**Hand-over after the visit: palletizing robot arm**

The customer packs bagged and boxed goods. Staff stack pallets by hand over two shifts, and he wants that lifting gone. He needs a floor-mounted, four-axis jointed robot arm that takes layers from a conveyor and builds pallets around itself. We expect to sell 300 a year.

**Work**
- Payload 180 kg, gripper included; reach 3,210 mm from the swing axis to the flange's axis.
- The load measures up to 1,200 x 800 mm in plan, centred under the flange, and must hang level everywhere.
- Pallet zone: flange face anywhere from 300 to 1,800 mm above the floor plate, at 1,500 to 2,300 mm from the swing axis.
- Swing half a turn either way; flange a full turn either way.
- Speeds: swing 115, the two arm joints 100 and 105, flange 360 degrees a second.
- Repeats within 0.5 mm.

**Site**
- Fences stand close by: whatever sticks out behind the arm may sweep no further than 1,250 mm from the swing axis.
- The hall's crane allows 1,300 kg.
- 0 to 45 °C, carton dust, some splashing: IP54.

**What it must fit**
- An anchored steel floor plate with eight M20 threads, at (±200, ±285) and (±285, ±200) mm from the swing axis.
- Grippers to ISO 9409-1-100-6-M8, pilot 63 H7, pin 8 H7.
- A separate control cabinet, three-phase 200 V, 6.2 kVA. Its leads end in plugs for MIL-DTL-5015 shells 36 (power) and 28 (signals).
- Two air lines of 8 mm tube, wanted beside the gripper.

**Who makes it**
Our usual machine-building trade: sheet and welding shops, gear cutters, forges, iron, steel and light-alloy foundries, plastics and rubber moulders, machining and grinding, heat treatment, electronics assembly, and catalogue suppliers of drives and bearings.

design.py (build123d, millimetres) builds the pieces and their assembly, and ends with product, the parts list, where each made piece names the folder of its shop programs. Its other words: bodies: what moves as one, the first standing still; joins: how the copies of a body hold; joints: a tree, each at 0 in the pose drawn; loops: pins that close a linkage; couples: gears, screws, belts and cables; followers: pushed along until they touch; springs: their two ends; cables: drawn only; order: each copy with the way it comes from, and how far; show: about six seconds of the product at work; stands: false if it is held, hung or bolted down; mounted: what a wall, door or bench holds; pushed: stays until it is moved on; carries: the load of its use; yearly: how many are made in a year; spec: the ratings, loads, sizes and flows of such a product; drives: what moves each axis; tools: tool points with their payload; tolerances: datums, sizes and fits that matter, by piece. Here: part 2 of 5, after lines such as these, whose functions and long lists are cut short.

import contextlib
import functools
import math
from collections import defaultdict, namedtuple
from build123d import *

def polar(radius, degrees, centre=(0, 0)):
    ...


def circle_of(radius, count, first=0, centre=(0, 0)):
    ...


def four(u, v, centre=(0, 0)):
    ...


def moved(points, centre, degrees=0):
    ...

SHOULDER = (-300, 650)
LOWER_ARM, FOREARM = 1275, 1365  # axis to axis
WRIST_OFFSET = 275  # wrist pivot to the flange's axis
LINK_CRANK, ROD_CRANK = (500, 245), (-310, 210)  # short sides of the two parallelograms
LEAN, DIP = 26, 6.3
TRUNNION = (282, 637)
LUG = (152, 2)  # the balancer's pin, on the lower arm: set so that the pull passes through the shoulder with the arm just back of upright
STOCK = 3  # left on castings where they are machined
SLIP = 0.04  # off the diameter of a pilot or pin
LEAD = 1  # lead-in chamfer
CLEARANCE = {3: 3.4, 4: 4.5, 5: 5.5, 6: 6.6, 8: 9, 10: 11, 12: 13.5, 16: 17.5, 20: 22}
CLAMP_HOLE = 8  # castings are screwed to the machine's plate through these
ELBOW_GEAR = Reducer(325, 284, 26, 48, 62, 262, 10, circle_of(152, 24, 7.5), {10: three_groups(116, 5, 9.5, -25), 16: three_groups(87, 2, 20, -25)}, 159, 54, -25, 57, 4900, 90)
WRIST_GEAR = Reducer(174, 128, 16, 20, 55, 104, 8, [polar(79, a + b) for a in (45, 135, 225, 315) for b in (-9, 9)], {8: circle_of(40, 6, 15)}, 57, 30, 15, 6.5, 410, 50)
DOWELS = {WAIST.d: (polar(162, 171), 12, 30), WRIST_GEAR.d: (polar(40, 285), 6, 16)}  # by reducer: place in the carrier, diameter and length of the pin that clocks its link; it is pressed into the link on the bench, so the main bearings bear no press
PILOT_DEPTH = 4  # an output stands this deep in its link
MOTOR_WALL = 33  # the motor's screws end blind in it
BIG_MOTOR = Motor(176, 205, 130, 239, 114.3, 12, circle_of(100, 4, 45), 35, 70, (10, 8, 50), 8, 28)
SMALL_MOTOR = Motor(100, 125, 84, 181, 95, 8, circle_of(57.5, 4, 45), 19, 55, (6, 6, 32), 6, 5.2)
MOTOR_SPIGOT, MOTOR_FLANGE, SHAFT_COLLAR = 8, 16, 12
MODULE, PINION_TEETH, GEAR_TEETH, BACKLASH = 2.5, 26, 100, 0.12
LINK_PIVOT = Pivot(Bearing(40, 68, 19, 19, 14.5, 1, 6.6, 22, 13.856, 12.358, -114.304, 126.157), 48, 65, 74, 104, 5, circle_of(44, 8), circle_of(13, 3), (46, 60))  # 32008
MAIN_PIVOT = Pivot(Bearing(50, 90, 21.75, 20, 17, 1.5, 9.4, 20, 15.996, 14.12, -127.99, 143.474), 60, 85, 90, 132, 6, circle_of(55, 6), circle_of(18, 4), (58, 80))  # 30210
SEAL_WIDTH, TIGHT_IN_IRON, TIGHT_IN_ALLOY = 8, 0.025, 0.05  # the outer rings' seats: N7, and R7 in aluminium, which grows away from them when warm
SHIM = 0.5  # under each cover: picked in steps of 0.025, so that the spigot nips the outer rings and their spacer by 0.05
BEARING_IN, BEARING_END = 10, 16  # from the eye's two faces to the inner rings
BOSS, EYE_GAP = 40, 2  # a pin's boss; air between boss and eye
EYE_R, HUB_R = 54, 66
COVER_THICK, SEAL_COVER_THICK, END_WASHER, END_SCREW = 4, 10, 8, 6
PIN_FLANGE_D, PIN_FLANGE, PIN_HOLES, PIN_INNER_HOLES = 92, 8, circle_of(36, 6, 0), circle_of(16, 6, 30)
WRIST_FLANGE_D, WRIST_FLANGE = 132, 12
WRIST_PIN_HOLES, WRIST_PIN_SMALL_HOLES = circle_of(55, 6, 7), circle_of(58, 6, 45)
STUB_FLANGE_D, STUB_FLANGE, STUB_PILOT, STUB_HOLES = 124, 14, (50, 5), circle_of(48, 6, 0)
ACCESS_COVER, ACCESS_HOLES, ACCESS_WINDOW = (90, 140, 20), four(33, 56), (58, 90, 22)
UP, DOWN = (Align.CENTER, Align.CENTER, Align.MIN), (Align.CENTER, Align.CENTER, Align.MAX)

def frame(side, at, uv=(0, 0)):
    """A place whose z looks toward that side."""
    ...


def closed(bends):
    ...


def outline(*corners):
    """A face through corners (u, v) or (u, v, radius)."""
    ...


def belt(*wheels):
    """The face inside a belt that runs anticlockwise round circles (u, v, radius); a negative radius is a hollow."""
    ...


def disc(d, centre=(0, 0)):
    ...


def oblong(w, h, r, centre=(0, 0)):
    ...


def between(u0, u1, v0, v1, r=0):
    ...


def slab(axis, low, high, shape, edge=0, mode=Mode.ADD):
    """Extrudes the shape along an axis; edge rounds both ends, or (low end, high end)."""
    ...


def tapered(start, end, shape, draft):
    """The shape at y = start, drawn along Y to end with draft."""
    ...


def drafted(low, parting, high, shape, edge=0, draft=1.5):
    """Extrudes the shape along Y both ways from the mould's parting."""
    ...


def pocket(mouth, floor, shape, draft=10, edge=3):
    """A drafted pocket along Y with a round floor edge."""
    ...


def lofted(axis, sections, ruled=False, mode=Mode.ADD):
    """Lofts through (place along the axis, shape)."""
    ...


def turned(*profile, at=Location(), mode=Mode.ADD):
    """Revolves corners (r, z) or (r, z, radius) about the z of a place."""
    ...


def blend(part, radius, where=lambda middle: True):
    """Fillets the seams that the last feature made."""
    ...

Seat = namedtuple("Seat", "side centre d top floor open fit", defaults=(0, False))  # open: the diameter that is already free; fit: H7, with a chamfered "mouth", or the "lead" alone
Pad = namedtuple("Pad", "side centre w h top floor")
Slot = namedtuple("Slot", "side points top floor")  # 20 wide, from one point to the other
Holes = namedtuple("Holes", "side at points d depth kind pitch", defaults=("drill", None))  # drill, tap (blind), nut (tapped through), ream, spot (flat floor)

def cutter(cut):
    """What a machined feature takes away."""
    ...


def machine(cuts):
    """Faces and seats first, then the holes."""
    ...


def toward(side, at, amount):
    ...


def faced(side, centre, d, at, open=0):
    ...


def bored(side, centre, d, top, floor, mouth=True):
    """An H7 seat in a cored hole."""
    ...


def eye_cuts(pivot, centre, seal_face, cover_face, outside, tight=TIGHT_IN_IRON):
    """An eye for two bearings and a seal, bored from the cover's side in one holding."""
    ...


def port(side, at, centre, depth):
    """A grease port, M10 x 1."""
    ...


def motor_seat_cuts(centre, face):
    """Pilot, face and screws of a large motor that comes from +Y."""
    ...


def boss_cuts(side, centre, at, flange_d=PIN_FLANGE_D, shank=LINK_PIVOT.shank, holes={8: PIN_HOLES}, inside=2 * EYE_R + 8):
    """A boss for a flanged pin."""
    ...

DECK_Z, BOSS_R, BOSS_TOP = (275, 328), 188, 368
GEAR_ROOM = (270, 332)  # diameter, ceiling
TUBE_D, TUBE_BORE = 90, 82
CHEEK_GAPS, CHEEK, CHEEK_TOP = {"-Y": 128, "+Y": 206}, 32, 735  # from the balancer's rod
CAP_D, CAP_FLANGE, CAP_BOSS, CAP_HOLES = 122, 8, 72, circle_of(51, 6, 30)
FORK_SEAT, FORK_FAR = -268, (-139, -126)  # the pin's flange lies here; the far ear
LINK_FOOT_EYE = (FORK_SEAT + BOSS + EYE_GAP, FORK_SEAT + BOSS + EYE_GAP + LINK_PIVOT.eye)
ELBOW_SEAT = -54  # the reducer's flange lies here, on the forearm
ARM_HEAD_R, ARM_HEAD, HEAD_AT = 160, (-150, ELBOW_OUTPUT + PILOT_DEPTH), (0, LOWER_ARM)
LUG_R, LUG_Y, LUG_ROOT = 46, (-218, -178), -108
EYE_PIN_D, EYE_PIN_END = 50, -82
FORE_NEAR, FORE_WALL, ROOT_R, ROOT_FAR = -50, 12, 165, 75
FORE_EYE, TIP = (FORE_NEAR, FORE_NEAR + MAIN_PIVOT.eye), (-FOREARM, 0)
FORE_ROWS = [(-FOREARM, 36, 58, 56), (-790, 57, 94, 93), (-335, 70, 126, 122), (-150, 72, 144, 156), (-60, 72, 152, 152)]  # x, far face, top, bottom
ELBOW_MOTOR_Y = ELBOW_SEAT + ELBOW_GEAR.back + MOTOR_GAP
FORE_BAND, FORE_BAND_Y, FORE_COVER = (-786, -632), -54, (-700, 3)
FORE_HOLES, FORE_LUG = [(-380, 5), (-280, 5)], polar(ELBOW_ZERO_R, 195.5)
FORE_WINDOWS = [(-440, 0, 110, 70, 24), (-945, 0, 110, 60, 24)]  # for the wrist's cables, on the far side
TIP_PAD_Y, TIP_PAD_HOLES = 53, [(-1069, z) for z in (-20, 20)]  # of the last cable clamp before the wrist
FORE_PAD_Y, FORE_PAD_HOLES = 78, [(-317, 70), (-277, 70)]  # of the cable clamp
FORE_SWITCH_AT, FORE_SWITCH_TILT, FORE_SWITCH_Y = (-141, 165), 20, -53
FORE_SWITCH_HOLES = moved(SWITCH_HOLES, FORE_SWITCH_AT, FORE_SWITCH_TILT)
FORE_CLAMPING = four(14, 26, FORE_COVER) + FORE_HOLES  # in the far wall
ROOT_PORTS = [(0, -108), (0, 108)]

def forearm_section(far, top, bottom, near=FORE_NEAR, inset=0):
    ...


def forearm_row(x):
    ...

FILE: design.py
@functools.cache
def forearm_casting():
    with BuildPart() as arm:
        band = [(FORE_BAND[0] - 12, 0), (FORE_BAND[0], 1), (FORE_BAND[1], 1), (FORE_BAND[1] + 12, 0)]  # a thicker belt round the access cover
        rows = sorted([(x, 0) for x, *_ in FORE_ROWS if not band[0][0] <= x <= band[-1][0]] + band)
        lofted("X", [(x, forearm_section(*[v + 2 * thick for v in forearm_row(x)], FORE_BAND_Y if thick else FORE_NEAR + 0.5)) for x, thick in rows], ruled=True)
        slab("Y", FORE_EYE[0] - STOCK, FORE_EYE[1] + STOCK, disc(2 * HUB_R, TIP), 2)
        slab("Y", ELBOW_SEAT - STOCK, ROOT_FAR, disc(2 * ROOT_R), (0, 12))
        blend(arm, 8)
        slab("Y", FORE_NEAR - 6, FORE_NEAR + 5, belt((*FORE_LUG, 24), (-150, -66, 24)), (2, 0))
        for p in FORE_HOLES:
            slab("Y", FORE_NEAR - 1.5, FORE_NEAR + 5, disc(28, p), (1, 0))
        slab("Y", 64, FORE_PAD_Y, belt(*[(*p, 16) for p in FORE_PAD_HOLES]), (0, 2))
        slab("Y", 40, TIP_PAD_Y, belt(*[(*p, 16) for p in TIP_PAD_HOLES]), (0, 2))
        slab("Y", FORE_SWITCH_Y, -22, belt((*FORE_SWITCH_HOLES[1], 12), (*FORE_SWITCH_HOLES[0], 12), (-168, 134, 4), (-100, 134, 4)), 2)
        # hollow, reducer and motor rooms
        with BuildPart(mode=Mode.PRIVATE) as room:
            lofted("X", [(x, forearm_section(*row, inset=FORE_WALL)) for x, *row in FORE_ROWS], ruled=True)
            slab("Y", -60, 90, belt((*TIP, HUB_R + 14), (-FOREARM - 100, 0, HUB_R + 14)), mode=Mode.SUBTRACT)
            slab("Y", -60, 90, disc(2 * ROOT_R + 8), mode=Mode.SUBTRACT)
            slab("Y", -60, -20, belt((*FORE_LUG, 24), (-150, -66, 24)), mode=Mode.SUBTRACT)
        add(room.part, mode=Mode.SUBTRACT)
        wall = ELBOW_MOTOR_Y - MOTOR_WALL
        turned((0, -70), (ELBOW_GEAR.spigot / 2 - STOCK, -70), (ELBOW_GEAR.spigot / 2 - STOCK, wall), (BIG_MOTOR.spigot / 2 - STOCK, wall),
               (BIG_MOTOR.spigot / 2 - STOCK, ELBOW_MOTOR_Y + STOCK), (128, ELBOW_MOTOR_Y + STOCK, 4), (134, 90), (0, 90), at=frame("+Y", 0), mode=Mode.SUBTRACT)
        slab("Y", -70, 60, disc(MAIN_PIVOT.seal - 2 * STOCK, TIP), mode=Mode.SUBTRACT)
        slab("Y", -70, -30, oblong(*ACCESS_WINDOW, FORE_COVER), mode=Mode.SUBTRACT)
        for x, z, *size in FORE_WINDOWS:
            slab("Y", 15, 90, oblong(*size, (x, z)), mode=Mode.SUBTRACT)
    return arm.part


FOREARM_CUTS = [
    faced("-Y", (0, 0), 2 * ROOT_R + 2, ELBOW_SEAT, ELBOW_GEAR.spigot - 2 * STOCK),
    bored("-Y", (0, 0), ELBOW_GEAR.spigot, ELBOW_SEAT, ELBOW_MOTOR_Y - MOTOR_WALL - 2),
    *motor_seat_cuts((0, 0), ELBOW_MOTOR_Y),
    *eye_cuts(MAIN_PIVOT, TIP, *FORE_EYE, 2 * HUB_R + 2, TIGHT_IN_ALLOY),
    Holes("-Y", ELBOW_SEAT, ELBOW_GEAR.case_holes, ELBOW_GEAR.screw, 27, "tap"),
    Holes("-Y", FORE_BAND_Y, moved(ACCESS_HOLES, FORE_COVER), 6, 17, "nut"),
    Holes("-Y", FORE_NEAR - 1.5, FORE_HOLES, 10, 15, "nut"),
    Holes("-Y", FORE_NEAR - 6, [FORE_LUG], 20, 22, "ream"),
    *[port("+Y", ELBOW_MOTOR_Y, p, MOTOR_WALL + 1) for p in ROOT_PORTS],
    Holes("+Y", FORE_PAD_Y, FORE_PAD_HOLES, 8, 20, "nut"), Holes("+Y", TIP_PAD_Y, TIP_PAD_HOLES, 8, 20, "nut"),
    Holes("+Y", 73, FORE_CLAMPING, CLAMP_HOLE, 30), Holes("-Y", FORE_NEAR - 1.5, FORE_HOLES, CLAMP_HOLE, 15),
    Holes("-Y", FORE_SWITCH_Y, FORE_SWITCH_HOLES, 5, 16, "tap"),
]


def make_forearm():
    with BuildPart() as arm:
        add(forearm_casting())
        machine(FOREARM_CUTS)
    return arm.part


# ================================================================ wrist housing: origin on its pivot
WRIST_SIDE = (FORE_NEAR - EYE_GAP - BOSS, FORE_NEAR - EYE_GAP)
TUB_X, TUB_Z, TUB_WALL = (-367, -183), (-50, 35), 12
NECK, NECK_END, ADAPTER_D, ADAPTER_FLANGE = (160, 160, 38), -149, 136, 8
WRIST_AXIS, NECK_FLARE = (-WRIST_OFFSET, 0), [(-15, -0.5), (-7, 2), (3, 9)]
WRIST_PADS = [(x, z) for x in (-262, -196) for z in (-19, -40)]
WRIST_ZERO, WRIST_PORT, WRIST_BRACKET_HOLES = (-85, -4), (-282, -84), [(-295, -112), (-255, -112)]
WRIST_GREASE_Z = -126  # a hole in the neck's rear reaches the reducer's grease port
WRIST_PAD_Y, WRIST_PAD_HOLES = -WRIST_SIDE[0], [(-212, z) for z in (-29, 11)]  # of the cable clamp
SPARE_BOSS, SPARE_BOSS_Y = (-358, 120), -22  # on the front wall's rim, with a screw for a clip of the tool's cable
PLUG_NOTCH = (-348, -202, 22)  # the far wall is cut down for the motor's plugs
WRIST_WEB, WRIST_WEB_AIR = 50, 5  # between pivot and neck the side is this thick, inward, and keeps this far from the forearm's hub


@functools.cache
def wrist_housing_casting():
    near, far = WRIST_SIDE[0], -WRIST_SIDE[0]
    with BuildPart() as wrist:
        slab("Z", TUB_Z[0], 190, between(*TUB_X, near + 0.5, far, 16), (10, 0))
        slab("X", -400, -150, outline((far + 5, TUB_Z[1]), (far - 4, TUB_Z[1], 10), (-18, 95, 60), (-50, 140, 60), (-56, 156), (-56, 200), (far + 5, 200)), mode=Mode.SUBTRACT)
        slab("Y", -120, 120, outline((TUB_X[0] + 18, 200), (TUB_X[0] + 18, TUB_Z[1], 20), (-150, TUB_Z[1]), (-150, 200)), mode=Mode.SUBTRACT)
        side = belt((ROD_CRANK[0] - 12, ROD_CRANK[1] - 7, 44), (TUB_X[0] + 13, TUB_Z[0] + 12, 12), (-205, TUB_Z[0] - 20, -20), (-168, -112, 12), (-3, -9, 55))
        slab("Y", near, WRIST_SIDE[1] - 2, side, (8, 3))
        slab("Z", NECK_END - STOCK, TUB_Z[0] + 10, oblong(*NECK, WRIST_AXIS), (8, 0))
        lofted("Z", [(TUB_Z[0] + dz, oblong(NECK[0] + 2 * out, NECK[1] + 2 * out, NECK[2] - out, WRIST_AXIS)) for dz, out in NECK_FLARE], ruled=True)
        slab("Y", -78, -56, outline((-215, -40), (-215, -140), (-170, -120), (-170, -40)))
        for p, r in (((0, 0), HUB_R + 1), (ROD_CRANK, EYE_R)):
            slab("Y", near - STOCK, WRIST_SIDE[1] + STOCK, disc(2 * r, p))
        for x in sorted({p[0] for p in WRIST_PADS}):
            slab("Y", near - 2, near + 9, oblong(22, 44, 10.5, (x, -29.5)))
        slab("Y", -NECK[1] / 2 - 4, -70, oblong(32, 34, 5, WRIST_PORT), (2, 0))
        blend(wrist, 4)
        web = outline((-205, -108), (-145, -108, 20), (-40, -72, 8), (-60, -22), (-110, 64, 20), (-205, 10)).cut(disc(2 * (HUB_R + WRIST_WEB_AIR))).face()
        slab("Y", near + BOSS / 2, near + WRIST_WEB, web, (0, 3))
        blend(wrist, 3)
        slab("Y", 70, NECK[1] / 2 + 8, between(-308, -242, -126, -98, 8), (0, 2))
        slab("Y", 60, far + 10, between(*PLUG_NOTCH, 90, 10), mode=Mode.SUBTRACT)
        # rooms of motor and reducer
        slab("Z", TUB_Z[0] + TUB_WALL, 150, between(TUB_X[0] + 18, TUB_X[1] - TUB_WALL, WRIST_SIDE[1] - 2, far - TUB_WALL, 10), mode=Mode.SUBTRACT)
        turned((0, -170), (ADAPTER_D / 2 - STOCK, -170), (ADAPTER_D / 2 - STOCK, -128), (ADAPTER_D / 2 + 1, -122), (ADAPTER_D / 2 + 1, 84, 12), (0, 84), at=Pos(*WRIST_AXIS), mode=Mode.SUBTRACT)
        slab("Y", -60, SPARE_BOSS_Y, disc(16, SPARE_BOSS), (0, 2))
        slab("Y", -120, -40, oblong(40, 40, 9, (-109, -42)), mode=Mode.SUBTRACT)
        for p, pivot in (((0, 0), MAIN_PIVOT), (ROD_CRANK, LINK_PIVOT)):
            slab("Y", -120, -40, disc(pivot.shank - 2 * STOCK, p), mode=Mode.SUBTRACT)
    return wrist.part


WRIST_HOUSING_CUTS = [
    *boss_cuts("-Y", (0, 0), WRIST_SIDE[0], WRIST_FLANGE_D + 2, MAIN_PIVOT.shank, {10: WRIST_PIN_HOLES, 5: WRIST_PIN_SMALL_HOLES}, 2 * HUB_R + 6),
    *boss_cuts("+Y", ROD_CRANK, WRIST_SIDE[1], 2 * EYE_R)[:2], bored("-Y", ROD_CRANK, LINK_PIVOT.shank, *WRIST_SIDE),  # both pin seats are bored in one holding
    Seat("+Y", ROD_CRANK, LINK_PIVOT.shank, WRIST_SIDE[1], WRIST_SIDE[1] - LEAD, LINK_PIVOT.shank - 2 * STOCK, "lead"), Holes("+Y", WRIST_SIDE[1], moved(PIN_HOLES, ROD_CRANK), 8, 18, "tap"),
    faced("-Z", WRIST_AXIS, 200, NECK_END, ADAPTER_D - 2 * STOCK), bored("-Z", WRIST_AXIS, ADAPTER_D, NECK_END, -123),
    Holes("-Z", NECK_END, moved(WRIST_GEAR.case_holes, WRIST_AXIS), WRIST_GEAR.screw, 18, "tap"),
    Holes("-Y", WRIST_SIDE[0] - 2, WRIST_PADS, 6, 10, "tap"), Holes("+Y", SPARE_BOSS_Y, [SPARE_BOSS], 6, 12, "tap"),
    Holes("-Y", WRIST_SIDE[0], [WRIST_ZERO], CLAMP_HOLE, WRIST_WEB + 1), Holes("-Y", -NECK[1] / 2 - 4, [WRIST_PORT], CLAMP_HOLE, 17), Holes("+Y", NECK[1] / 2, [WRIST_PORT], CLAMP_HOLE, 13),
    Holes("-Y", WRIST_SIDE[0], [WRIST_ZERO], 16, WRIST_WEB + 2, "ream"),
    port("-Y", -NECK[1] / 2 - 4, WRIST_PORT, 17), port("+Y", NECK[1] / 2, WRIST_PORT, 13),  # sight holes: grease here tells of a leaking motor seal
    Holes("+X", WRIST_AXIS[0] + NECK[0] / 2, [(0, WRIST_GREASE_Z)], 14, 16),
    Holes("+Y", NECK[1] / 2 + 8, WRIST_BRACKET_HOLES, 8, 14, "tap"), Holes("+Y", WRIST_PAD_Y, WRIST_PAD_HOLES, 8, TUB_WALL + 1, "nut"),
]


def make_wrist_housing():
    with BuildPart() as wrist:
        add(wrist_housing_casting())
        machine(WRIST_HOUSING_CUTS)
    return wrist.part


# ================================================================ bell crank: origin on the elbow's axis
CRANK_PLATE, CRANK_PARTING, CRANK_HUB = (-234, -194), -222, (-178 - MAIN_PIVOT.eye, -178)
CRANK_FRONT_SEAT, CRANK_REAR_SEAT, CRANK_RIM = -238, -250, -274
CRANK_CLAMPING = [(190, 128)]
CRANK_CLAMP_HOLES, CRANK_CLAMP_Y, CRANK_PAD = [(-228, 170), (-196, 158)], -256, (-101, 138)
HUB_PORT, HUB_PORT_TURN = port("-X", -HUB_R - 6, (CRANK_PARTING + 2, 0), 30), 33  # it points this far below the horizon


@functools.cache
def bell_crank_casting():
    with BuildPart() as crank:
        shape = outline((-330, 196), (-140, 64, 700), (-34, -40), (36, -38), (215, 86, 700), (516, 226), (488, 274), (290, 190, 400), (0, 160, 700), (-290, 248))
        drafted(CRANK_PLATE[0], CRANK_PARTING, CRANK_PLATE[1], shape, 4)
        slab("Z", -100, 320, outline((270, CRANK_PLATE[1] + 1), (350, CRANK_REAR_SEAT + BOSS - 1, 60), (600, CRANK_REAR_SEAT + BOSS - 1), (600, -180), (270, -180)), mode=Mode.SUBTRACT)
        drafted(CRANK_HUB[0] - STOCK, CRANK_PARTING, CRANK_HUB[1] + STOCK, disc(2 * HUB_R + 2))
        blend(crank, 8)
        drafted(CRANK_FRONT_SEAT - STOCK, CRANK_PARTING, CRANK_FRONT_SEAT + BOSS + 2 * STOCK, disc(2 * EYE_R + 2, ROD_CRANK))
        drafted(CRANK_RIM, CRANK_PARTING, CRANK_REAR_SEAT + BOSS + STOCK, disc(2 * EYE_R + 6, LINK_CRANK), (2, 0))
        with BuildPart(mode=Mode.PRIVATE) as gusset:
            add(tapered(CRANK_PARTING, CRANK_RIM + 8, belt((*LINK_CRANK, 38), (280, 157, 24)), 8))
            slab("Z", 0, 320, outline((240, CRANK_PLATE[0] + 2), (400, CRANK_PLATE[0] - 6, 150), (470, CRANK_RIM + 6), (470, -300), (240, -300)), mode=Mode.SUBTRACT)
        add(gusset.part)
        pocket(CRANK_RIM + 5, CRANK_PARTING - 7, belt((421, 214, 25), (262, 150, 19)), 8)
        pocket(CRANK_PLATE[0] - 1, CRANK_PLATE[0] + 4, outline((-256, 166, 8), (-150, 93, 8), (-44, 152, 5), (-246, 220, 8)), 20, 1.5)
        drafted(CRANK_PARTING - 14, CRANK_PARTING, CRANK_PARTING + 22, outline(*[(*p, 3) for p in moved(four(8 + STOCK, 13, (HUB_PORT.at + 8, 0)), (0, 0), HUB_PORT_TURN)]), draft=1)
        add(tapered(CRANK_PLATE[0] + 5, CRANK_CLAMP_Y, belt(*[(*p, 15) for p in CRANK_CLAMP_HOLES]), 5))
        add(tapered(CRANK_PLATE[0] + 5, CRANK_PLATE[0] - 4, oblong(30, 50, 14, (CRANK_PAD[0], CRANK_PAD[1] + 10)), 15))
        window = outline((-128, 96, 12), (-50, 52, 14), (0, 78, 60), (56, 54, 14), (130, 118, 12), (-16, 134, 200))
        for face in (CRANK_PLATE[0] - 12, CRANK_PLATE[1] + 12):
            add(tapered(CRANK_PARTING, face, window, -2), mode=Mode.SUBTRACT)
        pocket(CRANK_RIM - 1, CRANK_REAR_SEAT - STOCK, disc(PIN_FLANGE_D + 8, LINK_CRANK), 3, 0)
        for p, d in (((0, 0), MAIN_PIVOT.seal), (ROD_CRANK, LINK_PIVOT.shank), (LINK_CRANK, LINK_PIVOT.shank)):
            slab("Y", -300, -150, disc(d - 2 * STOCK, p), mode=Mode.SUBTRACT)
    return crank.part


BELL_CRANK_CUTS = [
    *eye_cuts(MAIN_PIVOT, (0, 0), CRANK_HUB[1], CRANK_HUB[0], 2 * HUB_R + 4),
    faced("-Y", ROD_CRANK, 2 * EYE_R + 6, CRANK_FRONT_SEAT, LINK_PIVOT.shank - 2 * STOCK),
    Seat("+Y", ROD_CRANK, 2 * EYE_R + 12, CRANK_FRONT_SEAT + BOSS + 2 * STOCK, CRANK_FRONT_SEAT + BOSS, LINK_PIVOT.shank - 2 * STOCK),
    *boss_cuts("-Y", ROD_CRANK, CRANK_FRONT_SEAT)[2:],
    *boss_cuts("-Y", LINK_CRANK, CRANK_REAR_SEAT),
    Slot("-Y", moved([(HUB_PORT.at - 10, v) for v in (22, -22)], (0, 0), HUB_PORT_TURN), CRANK_PARTING - 15, CRANK_PARTING + 23),  # its wall is the grease plug's seat
    Holes("-Y", CRANK_CLAMP_Y, CRANK_CLAMP_HOLES, 8, 16, "tap"),
    Holes("-Y", CRANK_PLATE[0] - 4, [CRANK_PAD], CLAMP_HOLE, 45), Holes("-Y", CRANK_PLATE[0], CRANK_CLAMPING, CLAMP_HOLE, 41),
]


def make_bell_crank():
    with BuildPart() as crank:
        add(bell_crank_casting())
        machine(BELL_CRANK_CUTS)
        add(cutter(HUB_PORT)[0].moved(Rot(0, -HUB_PORT_TURN, 0)), mode=Mode.SUBTRACT)
    return crank.part


# ================================================================ upper rod: runs from its rear pin along -x
ROD_BODY, ROD_PARTING, ROD_DEEP, ROD_RISE = (-165, -125), -145, 52, 14
ROD_FRONT_EYE = (WRIST_SIDE[0] - EYE_GAP, WRIST_SIDE[0] - EYE_GAP - LINK_PIVOT.eye)  # seal face, cover face
ROD_REAR_EYE = (CRANK_FRONT_SEAT + BOSS + EYE_GAP, CRANK_FRONT_SEAT + BOSS + EYE_GAP + LINK_PIVOT.eye)
ROD_POCKETS = [(-1224, -1140), (-1100, -862), (-818, -722), (-682, -580), (-540, -295), (-255, -172)]
ROD_HOLES, ROD_END_PADS, ROD_PAD = (-1119, -839, -559, -275), (-1238, -158), 1.5


def rod_middle(x):
    return (x, ROD_RISE * (1 + x / FOREARM) + 2)


@functools.cache
def upper_rod_casting():
    half, slope = ROD_DEEP / 2, math.degrees(math.atan(ROD_RISE / FOREARM))
    along = lambda *corners: outline(*[(x, rod_middle(x)[1] + z, *r) for x, z, *r in corners])
    with BuildPart() as rod:
        shape = along((-FOREARM, -44), (-1270, -half, 300), (-110, -half, 150), (0, -56), (0, 34), (-90, half, 300), (-1280, half, 300), (-FOREARM, 40))
        drafted(ROD_BODY[0], ROD_PARTING, ROD_BODY[1], shape, 3)
        for p, eye in ((TIP, ROD_FRONT_EYE), ((0, 0), ROD_REAR_EYE)):
            drafted(min(eye) - STOCK, ROD_PARTING, max(eye) + STOCK, disc(2 * EYE_R + 1, p), draft=1)
            blend(rod, 5)
        with BuildPart(mode=Mode.PRIVATE) as gusset:
            add(tapered(ROD_PARTING - 5, ROD_REAR_EYE[0] + 4, belt((0, 6, 38), (-130, 15, 22)), 5))
            slab("Z", -60, 80, outline((-160, ROD_BODY[0] + 2), (-80, ROD_BODY[0] - 3, 70), (-42, ROD_REAR_EYE[0] + 3), (-42, -220), (-160, -220)), mode=Mode.SUBTRACT)
        add(gusset.part)
        for x0, x1 in ROD_POCKETS:
            room = outline(*[(*p, 12) for p in moved(four((x1 - x0) / 2, half - 8), rod_middle((x0 + x1) / 2), slope)])
            pocket(ROD_BODY[0] - 1, ROD_PARTING - 6, room)
            pocket(ROD_BODY[1] + 1, ROD_PARTING + 6, room)
        for x in ROD_HOLES + ROD_END_PADS:
            for face, out in zip(ROD_BODY, (-1, 1)):
                add(tapered(face - out, face + out * ROD_PAD, oblong(*((30, 42, 14) if x in ROD_HOLES else (22, 38, 10)), rod_middle(x)), 20))
        for p in (TIP, (0, 0)):
            slab("Y", -220, -80, disc(LINK_PIVOT.seal - 2 * STOCK, p), mode=Mode.SUBTRACT)
    return rod.part


UPPER_ROD_CUTS = [
    *eye_cuts(LINK_PIVOT, TIP, *ROD_FRONT_EYE, 2 * EYE_R + 4, TIGHT_IN_ALLOY), *eye_cuts(LINK_PIVOT, (0, 0), *ROD_REAR_EYE, 2 * EYE_R + 4, TIGHT_IN_ALLOY),
    Holes("-Y", ROD_BODY[0] - ROD_PAD, [rod_middle(x) for x in ROD_HOLES], CLAMP_HOLE, 44),
    Holes("-Y", ROD_BODY[0], [(-702, rod_middle(-702)[1] + z) for z in (-11, 11)], 6, 12, "tap"),
]


def make_upper_rod():
    with BuildPart() as rod:
        add(upper_rod_casting())
        machine(UPPER_ROD_CUTS)
    return rod.part

# ================================================================ curved link: z runs from its lower pin to its upper one
LINK_BODY, LINK_PARTING, LINK_WIDE, LINK_BOW = (-208, -152), -180, 84, 165
LINK_TOP_EYE = (CRANK_REAR_SEAT + BOSS + EYE_GAP, CRANK_REAR_SEAT + BOSS + EYE_GAP + LINK_PIVOT.eye)
LINK_R = (LINK_BOW**2 + LOWER_ARM**2 / 4) / (2 * LINK_BOW)
LINK_CENTRE = (LINK_BOW - LINK_R, LOWER_ARM / 2)
LINK_HOLES, LINK_POCKETS, LINK_PADS = (188, 640, 1096), [(216, 596), (684, 1066)], [(108, 188), (622, 658), (1096, 1168)]


def link_middle(z, offset=0):
    return polar(LINK_R + offset, math.degrees(math.asin((z - LINK_CENTRE[1]) / LINK_R)), LINK_CENTRE)


def link_band(z0, z1, half):
    with BuildSketch(mode=Mode.PRIVATE) as band:
        SlotArc(Edge.make_three_point_arc(*[link_middle(z) for z in (z0, (z0 + z1) / 2, z1)]), 2 * half)
    return band.sketch.face()


def link_pocket(z0, z1, half):
    middle = (z0 + z1) / 2
    bulge = LINK_R / math.cos(math.asin(math.dist(link_middle(z0), link_middle(z1)) / (2 * LINK_R))) - LINK_R  # from the arc to where its end tangents meet
    return outline(*[(*link_middle(z, side * half + bulge * (z == middle)), 0.8 * LINK_R if z == middle else 14) for side in (1, -1) for z in (z0, middle, z1)[::side]])


@functools.cache
def curved_link_casting():
    with BuildPart() as link:
        drafted(LINK_BODY[0] + 1, LINK_PARTING, LINK_BODY[1] - 1, link_band(0, LOWER_ARM, LINK_WIDE / 2), 4)
        for p, eye in (((0, 0), LINK_FOOT_EYE), (HEAD_AT, LINK_TOP_EYE)):
            drafted(eye[0] - STOCK, LINK_PARTING, eye[1] + STOCK, disc(2 * EYE_R + 1, p), draft=1)
            blend(link, 6)
        for z0, z1 in LINK_POCKETS:
            room = link_pocket(z0, z1, LINK_WIDE / 2 - 9)
            pocket(LINK_BODY[0], LINK_PARTING - 7, room)
            pocket(LINK_BODY[1], LINK_PARTING + 7, room)
        for ends in LINK_PADS:
            add(tapered(LINK_BODY[0] + 2, LINK_BODY[0] - 1, belt(*[(*link_middle(z), 18) for z in ends]), 20))
        for p in ((0, 0), HEAD_AT):
            slab("Y", -240, -120, disc(LINK_PIVOT.seal - 2 * STOCK, p), mode=Mode.SUBTRACT)
    return link.part


CURVED_LINK_CUTS = [
    *eye_cuts(LINK_PIVOT, (0, 0), *LINK_FOOT_EYE, 2 * EYE_R + 4), *eye_cuts(LINK_PIVOT, HEAD_AT, *LINK_TOP_EYE, 2 * EYE_R + 4),
    Holes("-Y", LINK_BODY[0] - 1, [link_middle(z) for z in LINK_HOLES], CLAMP_HOLE, 57),
]


def make_curved_link():
    with BuildPart() as link:
        add(curved_link_casting())
        machine(CURVED_LINK_CUTS)
    return link.part


# ================================================================ balancer barrel: origin between its trunnions, the rod leaves along -x
LOBE_R, LOBE_WAIST, BARREL_X, BARREL_SEAM, BARREL_FLOOR = 80, 25, (-314, 220), (-208, -196), -304  # the rear end has the length that the springs need
SPRING_AT, SPRING_ROOM_R, SPRING_WAIST = 88, 73.5, 30  # no spring touches the cast room
NESTS = circle_of(SPRING_AT, 3)  # two lobes lie one above the other on the near side
NEST_BOSS = (50, 5)
BUSH_BOSS, BUSH_D, BUSH_LENGTH, PULL_ROD_D = -324, 34, 20, 30
TRUNNION_BOSS, TRUNNION_D, TRUNNION_SOCKET, TRUNNION_HOLES = 84, 50, 14, circle_of(15, 6, 0)
TRUNNION_FACES = {side: toward(side, 0, gap - EYE_GAP) for side, gap in CHEEK_GAPS.items()}
SPINE, SPINE_X, SPINE_Y = 12, (-170, 110), (174, 198)  # a rib along the far lobe spreads its trunnion's moment
BARREL_PORTS, BARREL_PORT_Y = [(-236, 0), (150, 0)], {"-Y": -104, "+Y": 180}  # the springs are greased through these
LID_SCREW, LID_HOLES, LID_BOSS_R, LID_BOSS = 10, circle_of(80, 3, 60), 10, 42  # each waist swells inward to a boss at the rear end
# Three nests of three; ends ground, shot-peened and preset; the middle one is wound left-handed
SPRING_WIRE = "chrome-silicon wire 54SiCr6, hardened and tempered to 1900 MPa"
Spring = namedtuple("Spring", "wire outer coils free hand")
NEST = OUTER_SPRING, MIDDLE_SPRING, INNER_SPRING = Spring(15, 140, 14.5, 715, "right"), Spring(11.5, 102, 20.5, 715, "left"), Spring(8.5, 74, 27.5, 685, "right")


def lobes(radius, waist, near_waist=None):
    """A circle round each nest, joined by hollows of the radius waist."""
    (u, v), hollows = polar(SPRING_AT, 60), []
    for turn, r in ((60, waist), (180, near_waist or waist), (300, waist)):
        slope = math.degrees(math.asin(v / (radius + r)))
        centre = polar(radius + r, -slope, (u, v))
        hollows.append([Vector(*p) for p in moved([polar(r, 180 + a, centre) for a in (slope, 0, -slope)], (0, 0), turn)])
    crowns = [[hollows[k - 1][2], Vector(*p), hollows[k][0]] for k, p in enumerate(circle_of(SPRING_AT + radius, 3))]
    return closed([arc for pair in zip(crowns, hollows) for arc in pair])


@functools.cache
def barrel_casting():
    front, rear = SPINE_X[0] - SPINE, SPINE_X[1] + SPINE
    with BuildPart() as barrel:
        slab("X", BARREL_X[0], BARREL_X[1] + STOCK, lobes(LOBE_R, LOBE_WAIST), (14, 0))
        slab("X", *BARREL_SEAM, lobes(LOBE_R + 1.5, LOBE_WAIST - 1.5), 1)
        slab("X", BUSH_BOSS - STOCK, BARREL_X[0] + 10, disc(70), (3, 0))
        blend(barrel, 8)
        for p in NESTS:
            slab("X", BARREL_X[0] - NEST_BOSS[1], BARREL_X[0] + 5, disc(NEST_BOSS[0], p), (3, 0))
        with BuildPart(mode=Mode.PRIVATE) as bosses:
            slab("Y", SPRING_AT, SPINE_Y[1], belt(*[(x, 0, SPINE / 2) for x in SPINE_X]))
            slab("Z", -SPINE, SPINE, outline((front, 0), (rear, 0), (rear, SPINE_Y[0]), (TRUNNION_D / 2, SPINE_Y[1]), (-TRUNNION_D / 2, SPINE_Y[1]), (front, SPINE_Y[0])), mode=Mode.INTERSECT)
            slab("Y", *[toward(side, y, STOCK) for side, y in TRUNNION_FACES.items()], disc(TRUNNION_BOSS))
        add(bosses.part)
        blend(barrel, 5)
        slab("Y", TRUNNION_FACES["+Y"] - TRUNNION_SOCKET + STOCK, TRUNNION_FACES["+Y"] + 10, disc(TRUNNION_D - 2 * STOCK), (3, 0), Mode.SUBTRACT)  # the far seat is cored
        for p in BARREL_PORTS:
            slab("Y", *BARREL_PORT_Y.values(), disc(36, p), 3)
        for way in (-1, 1):
            slab("X", BARREL_X[0] - 5, BARREL_X[0] + 5, belt(*[(*p, 13) for p in moved([(40 * way, 27), (84 * way, 53)], NESTS[1])]), (0, 2), Mode.SUBTRACT)
        slab("X", BARREL_FLOOR, BARREL_X[1] - LID_BOSS, lobes(SPRING_ROOM_R, SPRING_WAIST, LID_BOSS_R), (3, 0), Mode.SUBTRACT)  # the near boss runs on to the floor, behind its trunnion
        slab("X", BARREL_X[1] - LID_BOSS, BARREL_X[1] + 10, lobes(SPRING_ROOM_R, LID_BOSS_R), mode=Mode.SUBTRACT)
    return barrel.part


BARREL_CUTS = [
    *[faced("+X", p, 2 * LOBE_R + 26, BARREL_X[1], 2 * SPRING_ROOM_R - 10) for p in NESTS],
    *[cut for side, y in TRUNNION_FACES.items() for cut in (faced(side, (0, 0), TRUNNION_BOSS + 4, y), Seat(side, (0, 0), TRUNNION_D, y, toward(side, y, -TRUNNION_SOCKET), 0, "mouth"),
                                                            Holes(side, toward(side, y, -TRUNNION_SOCKET), TRUNNION_HOLES, 8, 18, "tap"))],
    faced("-X", (0, 0), 74, BUSH_BOSS), Seat("-X", (0, 0), BUSH_D, BUSH_BOSS, BARREL_FLOOR + 1, 0, "mouth"),
    Holes("+X", BARREL_X[1], LID_HOLES, LID_SCREW, 29, "tap"),
    *[cut for side, y in BARREL_PORT_Y.items() for cut in (Holes(side, y, BARREL_PORTS, CLAMP_HOLE, 38), Holes(side, y, BARREL_PORTS, 16, 38, "nut", 1.5))],
    Holes("-X", BARREL_X[0] - NEST_BOSS[1], NESTS, CLAMP_HOLE, BARREL_FLOOR + 1 - BARREL_X[0] + NEST_BOSS[1]),  # these centre the spring seats
]


def make_barrel():
    with BuildPart() as barrel:
        add(barrel_casting())
        machine(BARREL_CUTS)
    return barrel.part


# ================================================================ turned pieces
Round = namedtuple("Round", "outside bore cuts edge", defaults=((), (), LEAD))  # outside, bore: steps (diameter, from z, to z); edge: chamfer


def stepped(steps, edge, inside=False):
    """The corners (r, z) of a row of steps, with a chamfer on each sharp edge and a taper up to a press fit."""
    way, corners = -1 if inside else 1, []
    for k, (d, z0, z1) in enumerate(steps):
        r = d / 2
        rise = [way * (r - steps[n][0] / 2) if 0 <= n < len(steps) and steps[n][1 + (n < k)] == z else 9 for n, z in ((k - 1, z0), (k + 1, z1))]
        first, last = [min(edge, up) if up > 0 else 0 for up in rise]
        corners += [(r - way * first, z0), (r, z0 + (2 if 0 < first < 0.2 else first)), (r, z1 - last), (r - way * last, z1)]
    return [p for k, p in enumerate(corners) if k == 0 or math.dist(p, corners[k - 1]) > 1e-6]


def bore_runs(bore):
    """A bore's steps, split where a web closes it."""
    runs = []
    for step in bore:
        runs = runs[:-1] + [runs[-1] + [step]] if runs and runs[-1][-1][2] == step[1] else runs + [[step]]
    return runs


def bore_corners(piece, run):
    corners, ends = stepped(run, piece.edge, True), (piece.outside[0][1], piece.outside[-1][2])
    if run[0][1] > ends[0]:
        corners[:2] = [(run[0][0] / 2, run[0][1])]
    if run[-1][2] < ends[1]:
        corners[-2:] = [(run[-1][0] / 2, run[-1][2])]
    return corners


def revolved(piece):
    """Revolves a turned piece's outside and its bores, and drills it."""
    for corners, mode in [(stepped(piece.outside, piece.edge), Mode.ADD), *[(bore_corners(piece, run), Mode.SUBTRACT) for run in bore_runs(piece.bore)]]:
        turned((0, corners[0][1]), *corners, (0, corners[-1][1]), mode=mode)
    machine(piece.cuts)


def lathed(piece):
    with BuildPart() as part:
        revolved(piece)
    return part.part


COUNTERBORE = {5: 10, 8: 14, 10: 18}


def through(at, points, m, depth, sunk=0):
    """Clearance holes from the low end, with counterbores if sunk."""
    holes = Holes("-Z", at, points, CLEARANCE[m], depth + 0.5)
    return [holes, Holes("-Z", at, points, COUNTERBORE[m], sunk, "spot")] if sunk else [holes]


JOURNAL_FIT = 0.012  # k5: long screws through the end washer draw the pin in; the washer backs both inner rings through their spacer, so the rollers bear none of it
PRELOAD = 0.2  # a motor's shaft ends this short of its gear's end
PIN_SHORT = 0.5  # a pin ends this short, so its washer clamps inner ring, inner spacer and inner ring against the shoulder


def pin_steps(pivot, start, seal_face):
    """Shank and journal of a pin whose eye begins at z = seal_face."""
    shoulder = seal_face + BEARING_IN
    return [(pivot.shank - SLIP, start, shoulder), (pivot.bearing.bore + JOURNAL_FIT, shoulder, seal_face + pivot.eye - BEARING_END - PIN_SHORT)]


def end_threads(pivot, steps):
    return Holes("+Z", steps[-1][2], pivot.end_holes, END_SCREW, 14, "tap")


def ring(d, bore, length, edge=0.5):
    return Round([(d, 0, length)], [(bore, 0, length)], edge=edge)


PIN_FLANGE_PLATE = Round([(PIN_FLANGE_D, -PIN_FLANGE, 0)], cuts=[*through(-PIN_FLANGE, PIN_HOLES, 8, PIN_FLANGE), *through(-PIN_FLANGE, PIN_INNER_HOLES, 6, PIN_FLANGE)])
LINK_PIN_STEPS, PIN_THREADS = pin_steps(LINK_PIVOT, 0, BOSS + EYE_GAP), Holes("-Z", 0, PIN_INNER_HOLES, 6, 14, "tap")
LINK_PIN = Round(LINK_PIN_STEPS, cuts=[PIN_THREADS, end_threads(LINK_PIVOT, LINK_PIN_STEPS)])
FORK_SLEEVE = ring(LINK_PIVOT.shank - SLIP, LINK_PIVOT.bearing.bore + SLIP, FORK_FAR[1] + STOCK + 1 - LINK_FOOT_EYE[1] + BEARING_END)
FORK_PIN_STEPS = [*LINK_PIN_STEPS[:-1], (*LINK_PIN_STEPS[-1][:2], LINK_PIN_STEPS[-1][2] + FORK_SLEEVE.outside[0][2])]
FORK_PIN = Round(FORK_PIN_STEPS, cuts=[PIN_THREADS, end_threads(LINK_PIVOT, FORK_PIN_STEPS)])
WRIST_PIN_STEPS = [(WRIST_FLANGE_D, -WRIST_FLANGE, 0), *pin_steps(MAIN_PIVOT, 0, BOSS + EYE_GAP)]
WRIST_PIN_SUNK = {10: 6, 5: 4}
WRIST_PIN_ROOT = MAIN_PIVOT.bearing.corner - 0.1  # radius at the journal's shoulder, ground with it
WRIST_PIN_SCREWS = {m: [(u, -v) for u, v in points] for m, points in ((10, WRIST_PIN_HOLES), (5, WRIST_PIN_SMALL_HOLES))}
WRIST_PIN = Round(WRIST_PIN_STEPS, cuts=[*[cut for m, points in WRIST_PIN_SCREWS.items() for cut in through(-WRIST_FLANGE, points, m, WRIST_FLANGE, WRIST_PIN_SUNK[m])], end_threads(MAIN_PIVOT, WRIST_PIN_STEPS)])
STUB_STEPS = [(STUB_PILOT[0] - SLIP, -STUB_PILOT[1], 0), (STUB_FLANGE_D, 0, STUB_FLANGE), *pin_steps(MAIN_PIVOT, STUB_FLANGE, ARM_HEAD[0] - CRANK_HUB[1])]
STUB = Round(STUB_STEPS, cuts=[*through(0, STUB_HOLES, 10, STUB_FLANGE), end_threads(MAIN_PIVOT, STUB_STEPS)])


def cover_steps(pivot, thick):
    """z = 0 lies on the shim; the spigot presses on the outer ring."""
    reach = SHIM + BEARING_END + pivot.bearing.width - pivot.bearing.outer
    return [(pivot.cover_d, -thick, 0), (pivot.bearing.od - TIGHT_IN_ALLOY - SLIP, 0, reach)]


def cover_bore(pivot, start):
    """The spigot's tip is opened out for the cage."""
    tip = cover_steps(pivot, 0)[-1][2]
    return [(pivot.seal - 7, start, tip - 6), (pivot.seal, tip - 6, tip)]


def pivot_cover(pivot):
    return Round(cover_steps(pivot, COVER_THICK), cover_bore(pivot, 0), through(-COVER_THICK, pivot.cover_holes, pivot.cover_screw, COVER_THICK), 0.5)


def spacer_width(pivot):
    return pivot.eye - BEARING_IN - BEARING_END - 2 * pivot.bearing.width


def inner_spacer(pivot, collar):
    """Ground to suit its pair of bearings as they sit in the eye, 0.02 under the gap between the inner rings: that is their preload. The collar centres it until the pin is in."""
    wide, d = pivot.eye - BEARING_IN - BEARING_END - 2 * pivot.bearing.inner, pivot.abutment[0]
    low, high = (wide - collar) / 2, (wide + collar) / 2
    return Round([(d, 0, low), (pivot.abutment[1] - 0.6, low, high), (d, high, wide)], [(pivot.bearing.bore + 0.2, 0, wide)], edge=0.3)


def end_washer(pivot, d):
    return Round([(d, 0, END_WASHER)], cuts=through(0, pivot.end_holes, END_SCREW, END_WASHER), edge=0.5)


LINK_COVER, MAIN_COVER = pivot_cover(LINK_PIVOT), pivot_cover(MAIN_PIVOT)
SEAL_COVER_SUNK = 5.5
SEAL_COVER = Round(cover_steps(LINK_PIVOT, SEAL_COVER_THICK), [(LINK_PIVOT.seal, -SEAL_COVER_THICK, -1), *cover_bore(LINK_PIVOT, -1)], through(-SEAL_COVER_THICK, LINK_PIVOT.cover_holes, 5, SEAL_COVER_THICK, SEAL_COVER_SUNK), 0.5)
LINK_SPACER, MAIN_SPACER = [ring(p.bearing.od - 0.1, p.abutment[1], spacer_width(p)) for p in (LINK_PIVOT, MAIN_PIVOT)]
MAIN_SPACER = MAIN_SPACER._replace(cuts=[Holes("-X", -MAIN_PIVOT.bearing.od / 2, [(0, spacer_width(MAIN_PIVOT) / 2)], 8, 6)])  # grease passes to the bearings
LINK_INNER_SPACER, MAIN_INNER_SPACER = inner_spacer(LINK_PIVOT, 2), inner_spacer(MAIN_PIVOT, 8)
LINK_WASHER, MAIN_WASHER, PINION_WASHER = end_washer(LINK_PIVOT, 47), end_washer(MAIN_PIVOT, 60), ring(46, CLEARANCE[8], 4)

NEEDLE_BEARING_BORE = 50  # HK5024-2RS: shaft diameter, inside the needles
NEEDLE_BEARING_OD = 58  # outside diameter, once pressed in
NEEDLE_BEARING_TIGHT = 0.06  # the cup is this much larger before
NEEDLE_BEARING_L = 24  # width
NEEDLE_BEARING_NEEDLE = 3  # needle diameter
NEEDLE_BEARING_N = 43  # needles
NEEDLE_BEARING_WALL = 1.0  # cup wall
TRUNNION_LENGTH, CAP_REACH = 53, CHEEK + EYE_GAP - 0.5
TRUNNION_PIN = Round([(TRUNNION_D - 0.02, 0, TRUNNION_LENGTH)], cuts=through(0, TRUNNION_HOLES, 8, TRUNNION_LENGTH))
CAP_RING = (66, 2)
TRUNNION_CAP = Round([(CAP_RING[0], -CAP_FLANGE - CAP_RING[1], -CAP_FLANGE), (CAP_D, -CAP_FLANGE, 0), (CAP_BOSS - SLIP, 0, CAP_REACH)], [(TRUNNION_D + 2, -CAP_FLANGE - CAP_RING[1], CAP_REACH - NEEDLE_BEARING_L - 1), (NEEDLE_BEARING_OD, CAP_REACH - NEEDLE_BEARING_L - 1, CAP_REACH)], through(-CAP_FLANGE, CAP_HOLES, 6, CAP_FLANGE), 0.5)
EYE_PIN_LENGTH = EYE_PIN_END - LUG_Y[0] - 0.5
EYE_PIN_HOLES = circle_of(17, 2, 30)  # a screw on each side of the keeper stops the pin from turning; their threads take a puller
EYE_PIN = Round([(EYE_PIN_D - 0.02, 0, EYE_PIN_LENGTH)], cuts=[Holes("-Z", 0, EYE_PIN_HOLES, 6, 14, "tap")])

# The stop of axis 1: a pin slides in a slot under the deck, so that it meets the base's post 2 degrees past either half turn.
# Its buffer takes a meeting at teaching speed; in a runaway the post bends at about 100 kN while the brakes close, and is renewed.
DOG_THICK, DOG_SLIDE, DOG_PIN_D, DOG_COLLAR, DOG_PLAY, DOG_REACH = 20, 62, 40, (64, 10), 0.5, 52  # z = 0 of the pin is its collar's top
BUFFER_D, BUFFER_LENGTH, GLUE_GAP = 60, DOG_REACH - DOG_COLLAR[1], 0.1
STOP_PIN = Round([(DOG_PIN_D - GLUE_GAP, -DOG_REACH, -DOG_COLLAR[1]), (DOG_COLLAR[0], -DOG_COLLAR[1], 0), (DOG_PIN_D, 0, DOG_THICK + DOG_PLAY)], cuts=[Holes("+Z", DOG_THICK + DOG_PLAY, [(0, 0)], 16, 26, "tap")])
STOP_WASHER = ring(DOG_COLLAR[0], CLEARANCE[16], 14, LEAD)
SWITCH_DOG_AT, SWITCH_DOG_D, SWITCH_DOG_LENGTH = polar(343, 70), 20, 65  # passes 9 over the base's switch at a swing of -147, the service position
SWITCH_DOG_CUTS = [Holes("+Z", SWITCH_DOG_LENGTH, [(0, 0)], 8, 18, "tap")]

TUBE_END, TUBE_LIP = 130, (98, 4)
BELL_SEAT, BELL_BORE, BELL_FLARE = (85, 16), 78, 14  # the harness bends into the tube round this radius
BELL_MOUTH = Round([(BELL_BORE + 2 * BELL_FLARE + 4, -BELL_FLARE, 0), (BELL_SEAT[0] + 0.08, 0, BELL_SEAT[1] - 1)], [(BELL_BORE, -BELL_FLARE, BELL_SEAT[1] - 1)])
CABLE_TUBE = Round([(TUBE_D - 0.06, TUBE_END, GEAR_ROOM[1] - 2), (TUBE_D + 0.09, GEAR_ROOM[1] - 2, BOSS_TOP), (TUBE_LIP[0], BOSS_TOP, BOSS_TOP + TUBE_LIP[1])], [(BELL_SEAT[0], TUBE_END, TUBE_END + BELL_SEAT[1]), (TUBE_BORE, TUBE_END + BELL_SEAT[1], BOSS_TOP + TUBE_LIP[1])], edge=0.8)

ADAPTER_LENGTH, ADAPTER_PORT_Z = WRIST_GEAR.back + 25, NECK_END - ADAPTER_FLANGE - WRIST_GREASE_Z  # z = 0 is the reducer's seat
ADAPTER_FLATS = [Pad("+Z", p, *size, 0, -ADAPTER_FLANGE - 0.5) for p, size in zip(circle_of(NECK[0] / 2 + 12, 4), [(24, 120), (120, 24)] * 2)]
MOTOR_ADAPTER = Round([(ADAPTER_D - SLIP, -ADAPTER_LENGTH, -ADAPTER_FLANGE), (WRIST_GEAR.d, -ADAPTER_FLANGE, 0)], [(SMALL_MOTOR.spigot, -ADAPTER_LENGTH, -WRIST_GEAR.back - 2), (WRIST_GEAR.spigot, -WRIST_GEAR.back - 2, 0)],
                      [*ADAPTER_FLATS, Holes("+Z", 0, WRIST_GEAR.case_holes, CLEARANCE[8], ADAPTER_FLANGE + 0.5), Holes("-Z", -ADAPTER_LENGTH, SMALL_MOTOR.holes, 8, 16, "tap"),
                       port("+X", ADAPTER_D / 2, (0, ADAPTER_PORT_Z), 22)])
TOOL_FLANGE_D, TOOL_FLANGE_THICK, TOOL_FLANGE_SUNK, TOOL_PILOT = 132, 20, 9, (63, 7)  # z = 0 is its face: ISO 9409-1-100-6-M8, pilot 63 H7, pin 8 H7
TOOL_FLANGE_SCREWS, TOOL_FLANGE_DOWEL = [[(u, -v) for u, v in points] for points in (WRIST_GEAR.holes[8], DOWELS[WRIST_GEAR.d][:1])]
TOOL_HOLES, TOOL_PIN = circle_of(50, 6), polar(50, 270)  # each stands 15 degrees or more from the flange's own screws
FLANGE_ZERO = (6, 12)  # diameter and height: a pin through the wrist bracket's tongue into the rim sets axis 4
TOOL_FLANGE = Round([(TOOL_FLANGE_D, 0, TOOL_FLANGE_THICK)], [(TOOL_PILOT[0], 0, TOOL_PILOT[1]), (WRIST_GEAR.output, TOOL_FLANGE_THICK - PILOT_DEPTH, TOOL_FLANGE_THICK)],
                    [*through(0, TOOL_FLANGE_SCREWS, 8, TOOL_FLANGE_THICK - PILOT_DEPTH, TOOL_FLANGE_SUNK), Holes("-Z", 0, TOOL_HOLES, 8, 9.5, "tap"), Holes("-Z", 0, [TOOL_PIN], 8, 10, "ream"),
                     Holes("+Z", TOOL_FLANGE_THICK - PILOT_DEPTH, TOOL_FLANGE_DOWEL, DOWELS[WRIST_GEAR.d][1], DOWELS[WRIST_GEAR.d][2] / 2, "ream"), Holes("+Y", TOOL_FLANGE_D / 2, [(0, FLANGE_ZERO[1])], FLANGE_ZERO[0], 9, "ream"),
                     port("-Z", TOOL_PILOT[1], (0, 0), TOOL_FLANGE_THICK - PILOT_DEPTH - TOOL_PILOT[1] + 0.5)])  # the wrist's grease leaves here

GEAR_Z, GEAR_WIDE, GEAR_WEB, GEAR_PILOT, GEAR_HOLES = 296, 26, 14, 104, circle_of(64, 6)
CENTRE_GEAR = Round([(MODULE * (GEAR_TEETH + 2), 0, GEAR_WIDE)], [(GEAR_PILOT, 0, GEAR_WEB), (220, GEAR_WEB, GEAR_WIDE)], through(0, GEAR_HOLES, 8, GEAR_WEB), 0.5)
PINION_LENGTH, PINION_WIDE = BIG_MOTOR.shaft_length - SHAFT_COLLAR + PRELOAD, 28
PINION = Round([(MODULE * (PINION_TEETH + 2), 0, PINION_WIDE), (54, PINION_WIDE, PINION_LENGTH)], [(BIG_MOTOR.shaft, 0, PINION_LENGTH)], edge=0.5)
KEY_PROUD = {10: 3.3, 6: 2.8}  # DIN 6885: depth of the hub's keyway


def make_pin_flange():
    return lathed(PIN_FLANGE_PLATE)


def make_link_pin():
    return lathed(LINK_PIN)


def make_fork_pin():
    return lathed(FORK_PIN)


def make_fork_sleeve():
    return lathed(FORK_SLEEVE)


def make_wrist_pin():
    _, shoulder, _ = WRIST_PIN_STEPS[-1]
    with BuildPart() as pin:
        revolved(WRIST_PIN)
        fillet(pin.edges().filter_by(GeomType.CIRCLE).filter_by_position(Axis.Z, shoulder - 0.1, shoulder + 0.1).sort_by(SortBy.RADIUS)[0], WRIST_PIN_ROOT)
    return pin.part


def make_stub():
    return lathed(STUB)


def make_link_cover():
    return lathed(LINK_COVER)


def make_main_cover():
    return lathed(MAIN_COVER)


def make_seal_cover():
    return lathed(SEAL_COVER)


def make_link_spacer():
    return lathed(LINK_SPACER)


def make_main_spacer():
    return lathed(MAIN_SPACER)


def make_link_inner_spacer():
    return lathed(LINK_INNER_SPACER)


def make_main_inner_spacer():
    return lathed(MAIN_INNER_SPACER)


def make_link_washer():
    return lathed(LINK_WASHER)


def make_main_washer():
    return lathed(MAIN_WASHER)


def make_pinion_washer():
    return lathed(PINION_WASHER)


def make_trunnion_pin():
    return lathed(TRUNNION_PIN)


def make_trunnion_cap():
    return lathed(TRUNNION_CAP)


def make_eye_pin():
    return lathed(EYE_PIN)


def make_stop_pin():
    return lathed(STOP_PIN)


def make_stop_buffer():
    with BuildPart() as buffer:
        tube(BUFFER_D, DOG_PIN_D, 0, BUFFER_LENGTH)
    return buffer.part


def make_stop_washer():
    return lathed(STOP_WASHER)


def make_switch_dog():
    with BuildPart() as dog:
        Cylinder(SWITCH_DOG_D / 2, SWITCH_DOG_LENGTH, align=UP)
        machine(SWITCH_DOG_CUTS)
    return dog.part


def make_cable_tube():
    return lathed(CABLE_TUBE)


def make_bell_mouth():
    with BuildPart() as bell:
        revolved(BELL_MOUTH)
        rim = BELL_BORE / 2 + BELL_FLARE + 1
        turned((0, -BELL_FLARE - 1), (rim, -BELL_FLARE - 1), (rim, -BELL_FLARE), (BELL_BORE / 2, -BELL_FLARE, BELL_FLARE), (BELL_BORE / 2, 1), (0, 1), mode=Mode.SUBTRACT)
    return bell.part


def make_motor_adapter():
    return lathed(MOTOR_ADAPTER)


def make_tool_flange():
    return lathed(TOOL_FLANGE)


def toothed(teeth):
    """An involute spur gear's outline, 20 degrees, with a tooth on +x."""
    pitch_r = MODULE * teeth / 2
    base_r, root_r, tip_r = pitch_r * math.cos(math.radians(20)), pitch_r - 1.25 * MODULE, pitch_r + MODULE + 0.2
    involute = lambda r: math.tan(math.acos(min(base_r / r, 1))) - math.acos(min(base_r / r, 1))
    half = lambda r: math.degrees((math.pi * MODULE / 2 - BACKLASH) / (2 * pitch_r) + involute(pitch_r) - involute(r))
    radii, foot = [max(base_r, root_r + 0.8), pitch_r, tip_r], math.degrees(0.55 / root_r)
    bends = []
    for k in range(teeth):
        a = 360 * k / teeth
        rising, falling = [[Vector(*polar(r, a + way * half(r))) for r in radii] for way in (-1, 1)]
        gap = [Vector(*polar(root_r, a + u)) for u in (half(radii[0]) + foot, 360 / teeth - half(radii[0]) - foot)]
        bends += [tuple(rising), tuple(falling[::-1]), (gap[0], None, gap[0]), (gap[1], None, gap[1])]
    return closed(bends)


def make_centre_gear():
    with BuildPart() as gear:
        revolved(CENTRE_GEAR)
        slab("Z", -1, GEAR_WIDE + 1, toothed(GEAR_TEETH), mode=Mode.INTERSECT)
    return gear.part


def keyway(motor):
    return between(0, motor.shaft / 2 + KEY_PROUD[motor.key[0]], -motor.key[0] / 2, motor.key[0] / 2)


def make_pinion():
    with BuildPart() as pinion:
        revolved(PINION)
        slab("Z", -1, PINION_LENGTH + 1, toothed(PINION_TEETH), mode=Mode.INTERSECT)
        slab("Z", -1, PINION_LENGTH + 1, keyway(BIG_MOTOR), mode=Mode.SUBTRACT)
    return pinion.part


# ================================================================ inside the balancer
ROD_EYE_WIDE, ROD_EYE_R, ROD_EYE_END, ROD_SOCKET = 50, 46, 85, 15
YOKE_AT, YOKE_THICK, YOKE_SEAT, LID_THICK = 618, 30, 3, 15  # from the eye's pin to the outer springs' seats; the lid holds the springs 2 past the rod's innermost place
PULL_ROD_LENGTH, ROD_THREAD = YOKE_AT + YOKE_SEAT - ROD_EYE_END + ROD_SOCKET, 34
ROD_FLATS = 27  # a spanner holds the rod here while the eye, and later the yoke's screw, are drawn up to 110 kN
PULL_ROD_CUTS = [*[Pad(side, (0, ROD_SOCKET + 10), 44, 21, toward(side, 0, PULL_ROD_D / 2), toward(side, 0, ROD_FLATS / 2)) for side in ("-Y", "+Y")],
                 Holes("-Z", 0, [(0, 0)], 16, ROD_THREAD, "tap"), Holes("+Z", PULL_ROD_LENGTH, [(0, 0)], 16, ROD_THREAD, "tap")]
LUG_AT = moved([LUG], SHOULDER, -LEAN)[0]
PIN_DISTANCE = math.dist(LUG_AT, TRUNNION)
BALANCER_TILT = math.degrees(math.atan2(TRUNNION[1] - LUG_AT[1], TRUNNION[0] - LUG_AT[0]))
# Each nest stands on a turned seat, every spring a step above the next larger, which that step centres. The yoke carries two acetal guides for it:
# the outer spring slides on a sleeve and the middle one in it, the inner one on a tube. So steel rubs on no steel or iron.
SEAT_THICK, SPRING_STEP, YOKE_RECESS, GUIDE_PLAY, BREATHER = 4, 6, 12, 2, 3
# Each tube runs, greased, on a bar that is screwed to the lid and rests in the seat: the bars carry the yoke and the springs' ends. The barrel breathes through their play in the seats.
BAR_D, BAR_PLAY, BAR_SOCKET, BAR_END_ROOM, BAR_HOLE = 20, 0.2, 14, 3, 8.4
BAR_FLOOR = SEAT_THICK + len(NEST) * SPRING_STEP - BAR_SOCKET
BAR_LENGTH = BARREL_X[1] - BARREL_FLOOR - BAR_FLOOR - BAR_END_ROOM
GUIDE_BAR = Round([(BAR_D - BAR_PLAY, 0, BAR_LENGTH)], cuts=[Holes("+Z", BAR_LENGTH, [(0, 0)], 8, 18, "tap")], edge=0.3)
SPRING_BORES = [s.outer - 2 * s.wire for s in NEST]
SPRING_FEET = [SEAT_THICK + k * SPRING_STEP for k in range(len(NEST) + 1)]  # above the barrel's floor
SPRING_FITTED = {s: round(YOKE_AT + YOKE_RECESS * (s is not OUTER_SPRING) - PIN_DISTANCE - BARREL_FLOOR - foot, 2) for s, foot in zip(NEST, SPRING_FEET)}
SPRING_SEAT = Round([(CLAMP_HOLE - 0.1, -8, 0), (OUTER_SPRING.outer, 0, SEAT_THICK), *[(bore - 1, low, high) for bore, low, high in zip(SPRING_BORES, SPRING_FEET, SPRING_FEET[1:])]],
                    [(BAR_D, BAR_FLOOR, SPRING_FEET[-1])], [Holes("-Z", -8, [(0, 0)], BREATHER, BAR_FLOOR + 8.5)], 0.5)
SPRING_SLEEVE_D, SPRING_SLEEVE_LENGTH = SPRING_BORES[0] - GUIDE_PLAY, 250
SLEEVE_FOOT = (116, YOKE_RECESS - 0.2)  # pressed into the yoke; the outer spring's end coil covers it, and keeps it in when the cold loosens it
SPRING_SLEEVE = Round([(SLEEVE_FOOT[0] + 0.09, 0, SLEEVE_FOOT[1]), (SPRING_SLEEVE_D, SLEEVE_FOOT[1], SPRING_SLEEVE_LENGTH)], [(MIDDLE_SPRING.outer + GUIDE_PLAY, 0, SPRING_SLEEVE_LENGTH)], edge=0.7)
GUIDE_D, GUIDE_LENGTH, GUIDE_TIP, GUIDE_SUNK = SPRING_BORES[2] - GUIDE_PLAY, 235, 4, 7
GUIDE_PILOT, GUIDE_BEARING, GUIDE_HOLES = 3, 50, circle_of(15, 2)  # how deep it stands in the yoke; how much of its bore runs on the bar
GUIDE_CUTS = [Holes("+Z", GUIDE_LENGTH, [(0, 0)], BAR_D + 1, GUIDE_LENGTH - GUIDE_BEARING), Holes("-Z", 0, [(0, 0)], BAR_D, GUIDE_BEARING + 2, "ream"), Holes("-Z", 0, GUIDE_HOLES, 4, 10, "tap")]
GUIDE_SCREWS = [hole for p in NESTS for hole in moved(GUIDE_HOLES, p)]
YOKE_CLAMPING = Holes("+Z", YOKE_THICK, circle_of(45, 3, 60), CLAMP_HOLE, YOKE_THICK + 0.5)  # for the mill's plate
LID_COVER_HOLES = moved(ACCESS_HOLES, (0, 0), 90)
JACK_HOLES = [(-32, 0), (32, 0)]  # two M12 screws through the lid push the yoke until the eye's pin is free


def make_spring_seat():
    return lathed(SPRING_SEAT)


def make_spring_sleeve():
    return lathed(SPRING_SLEEVE)
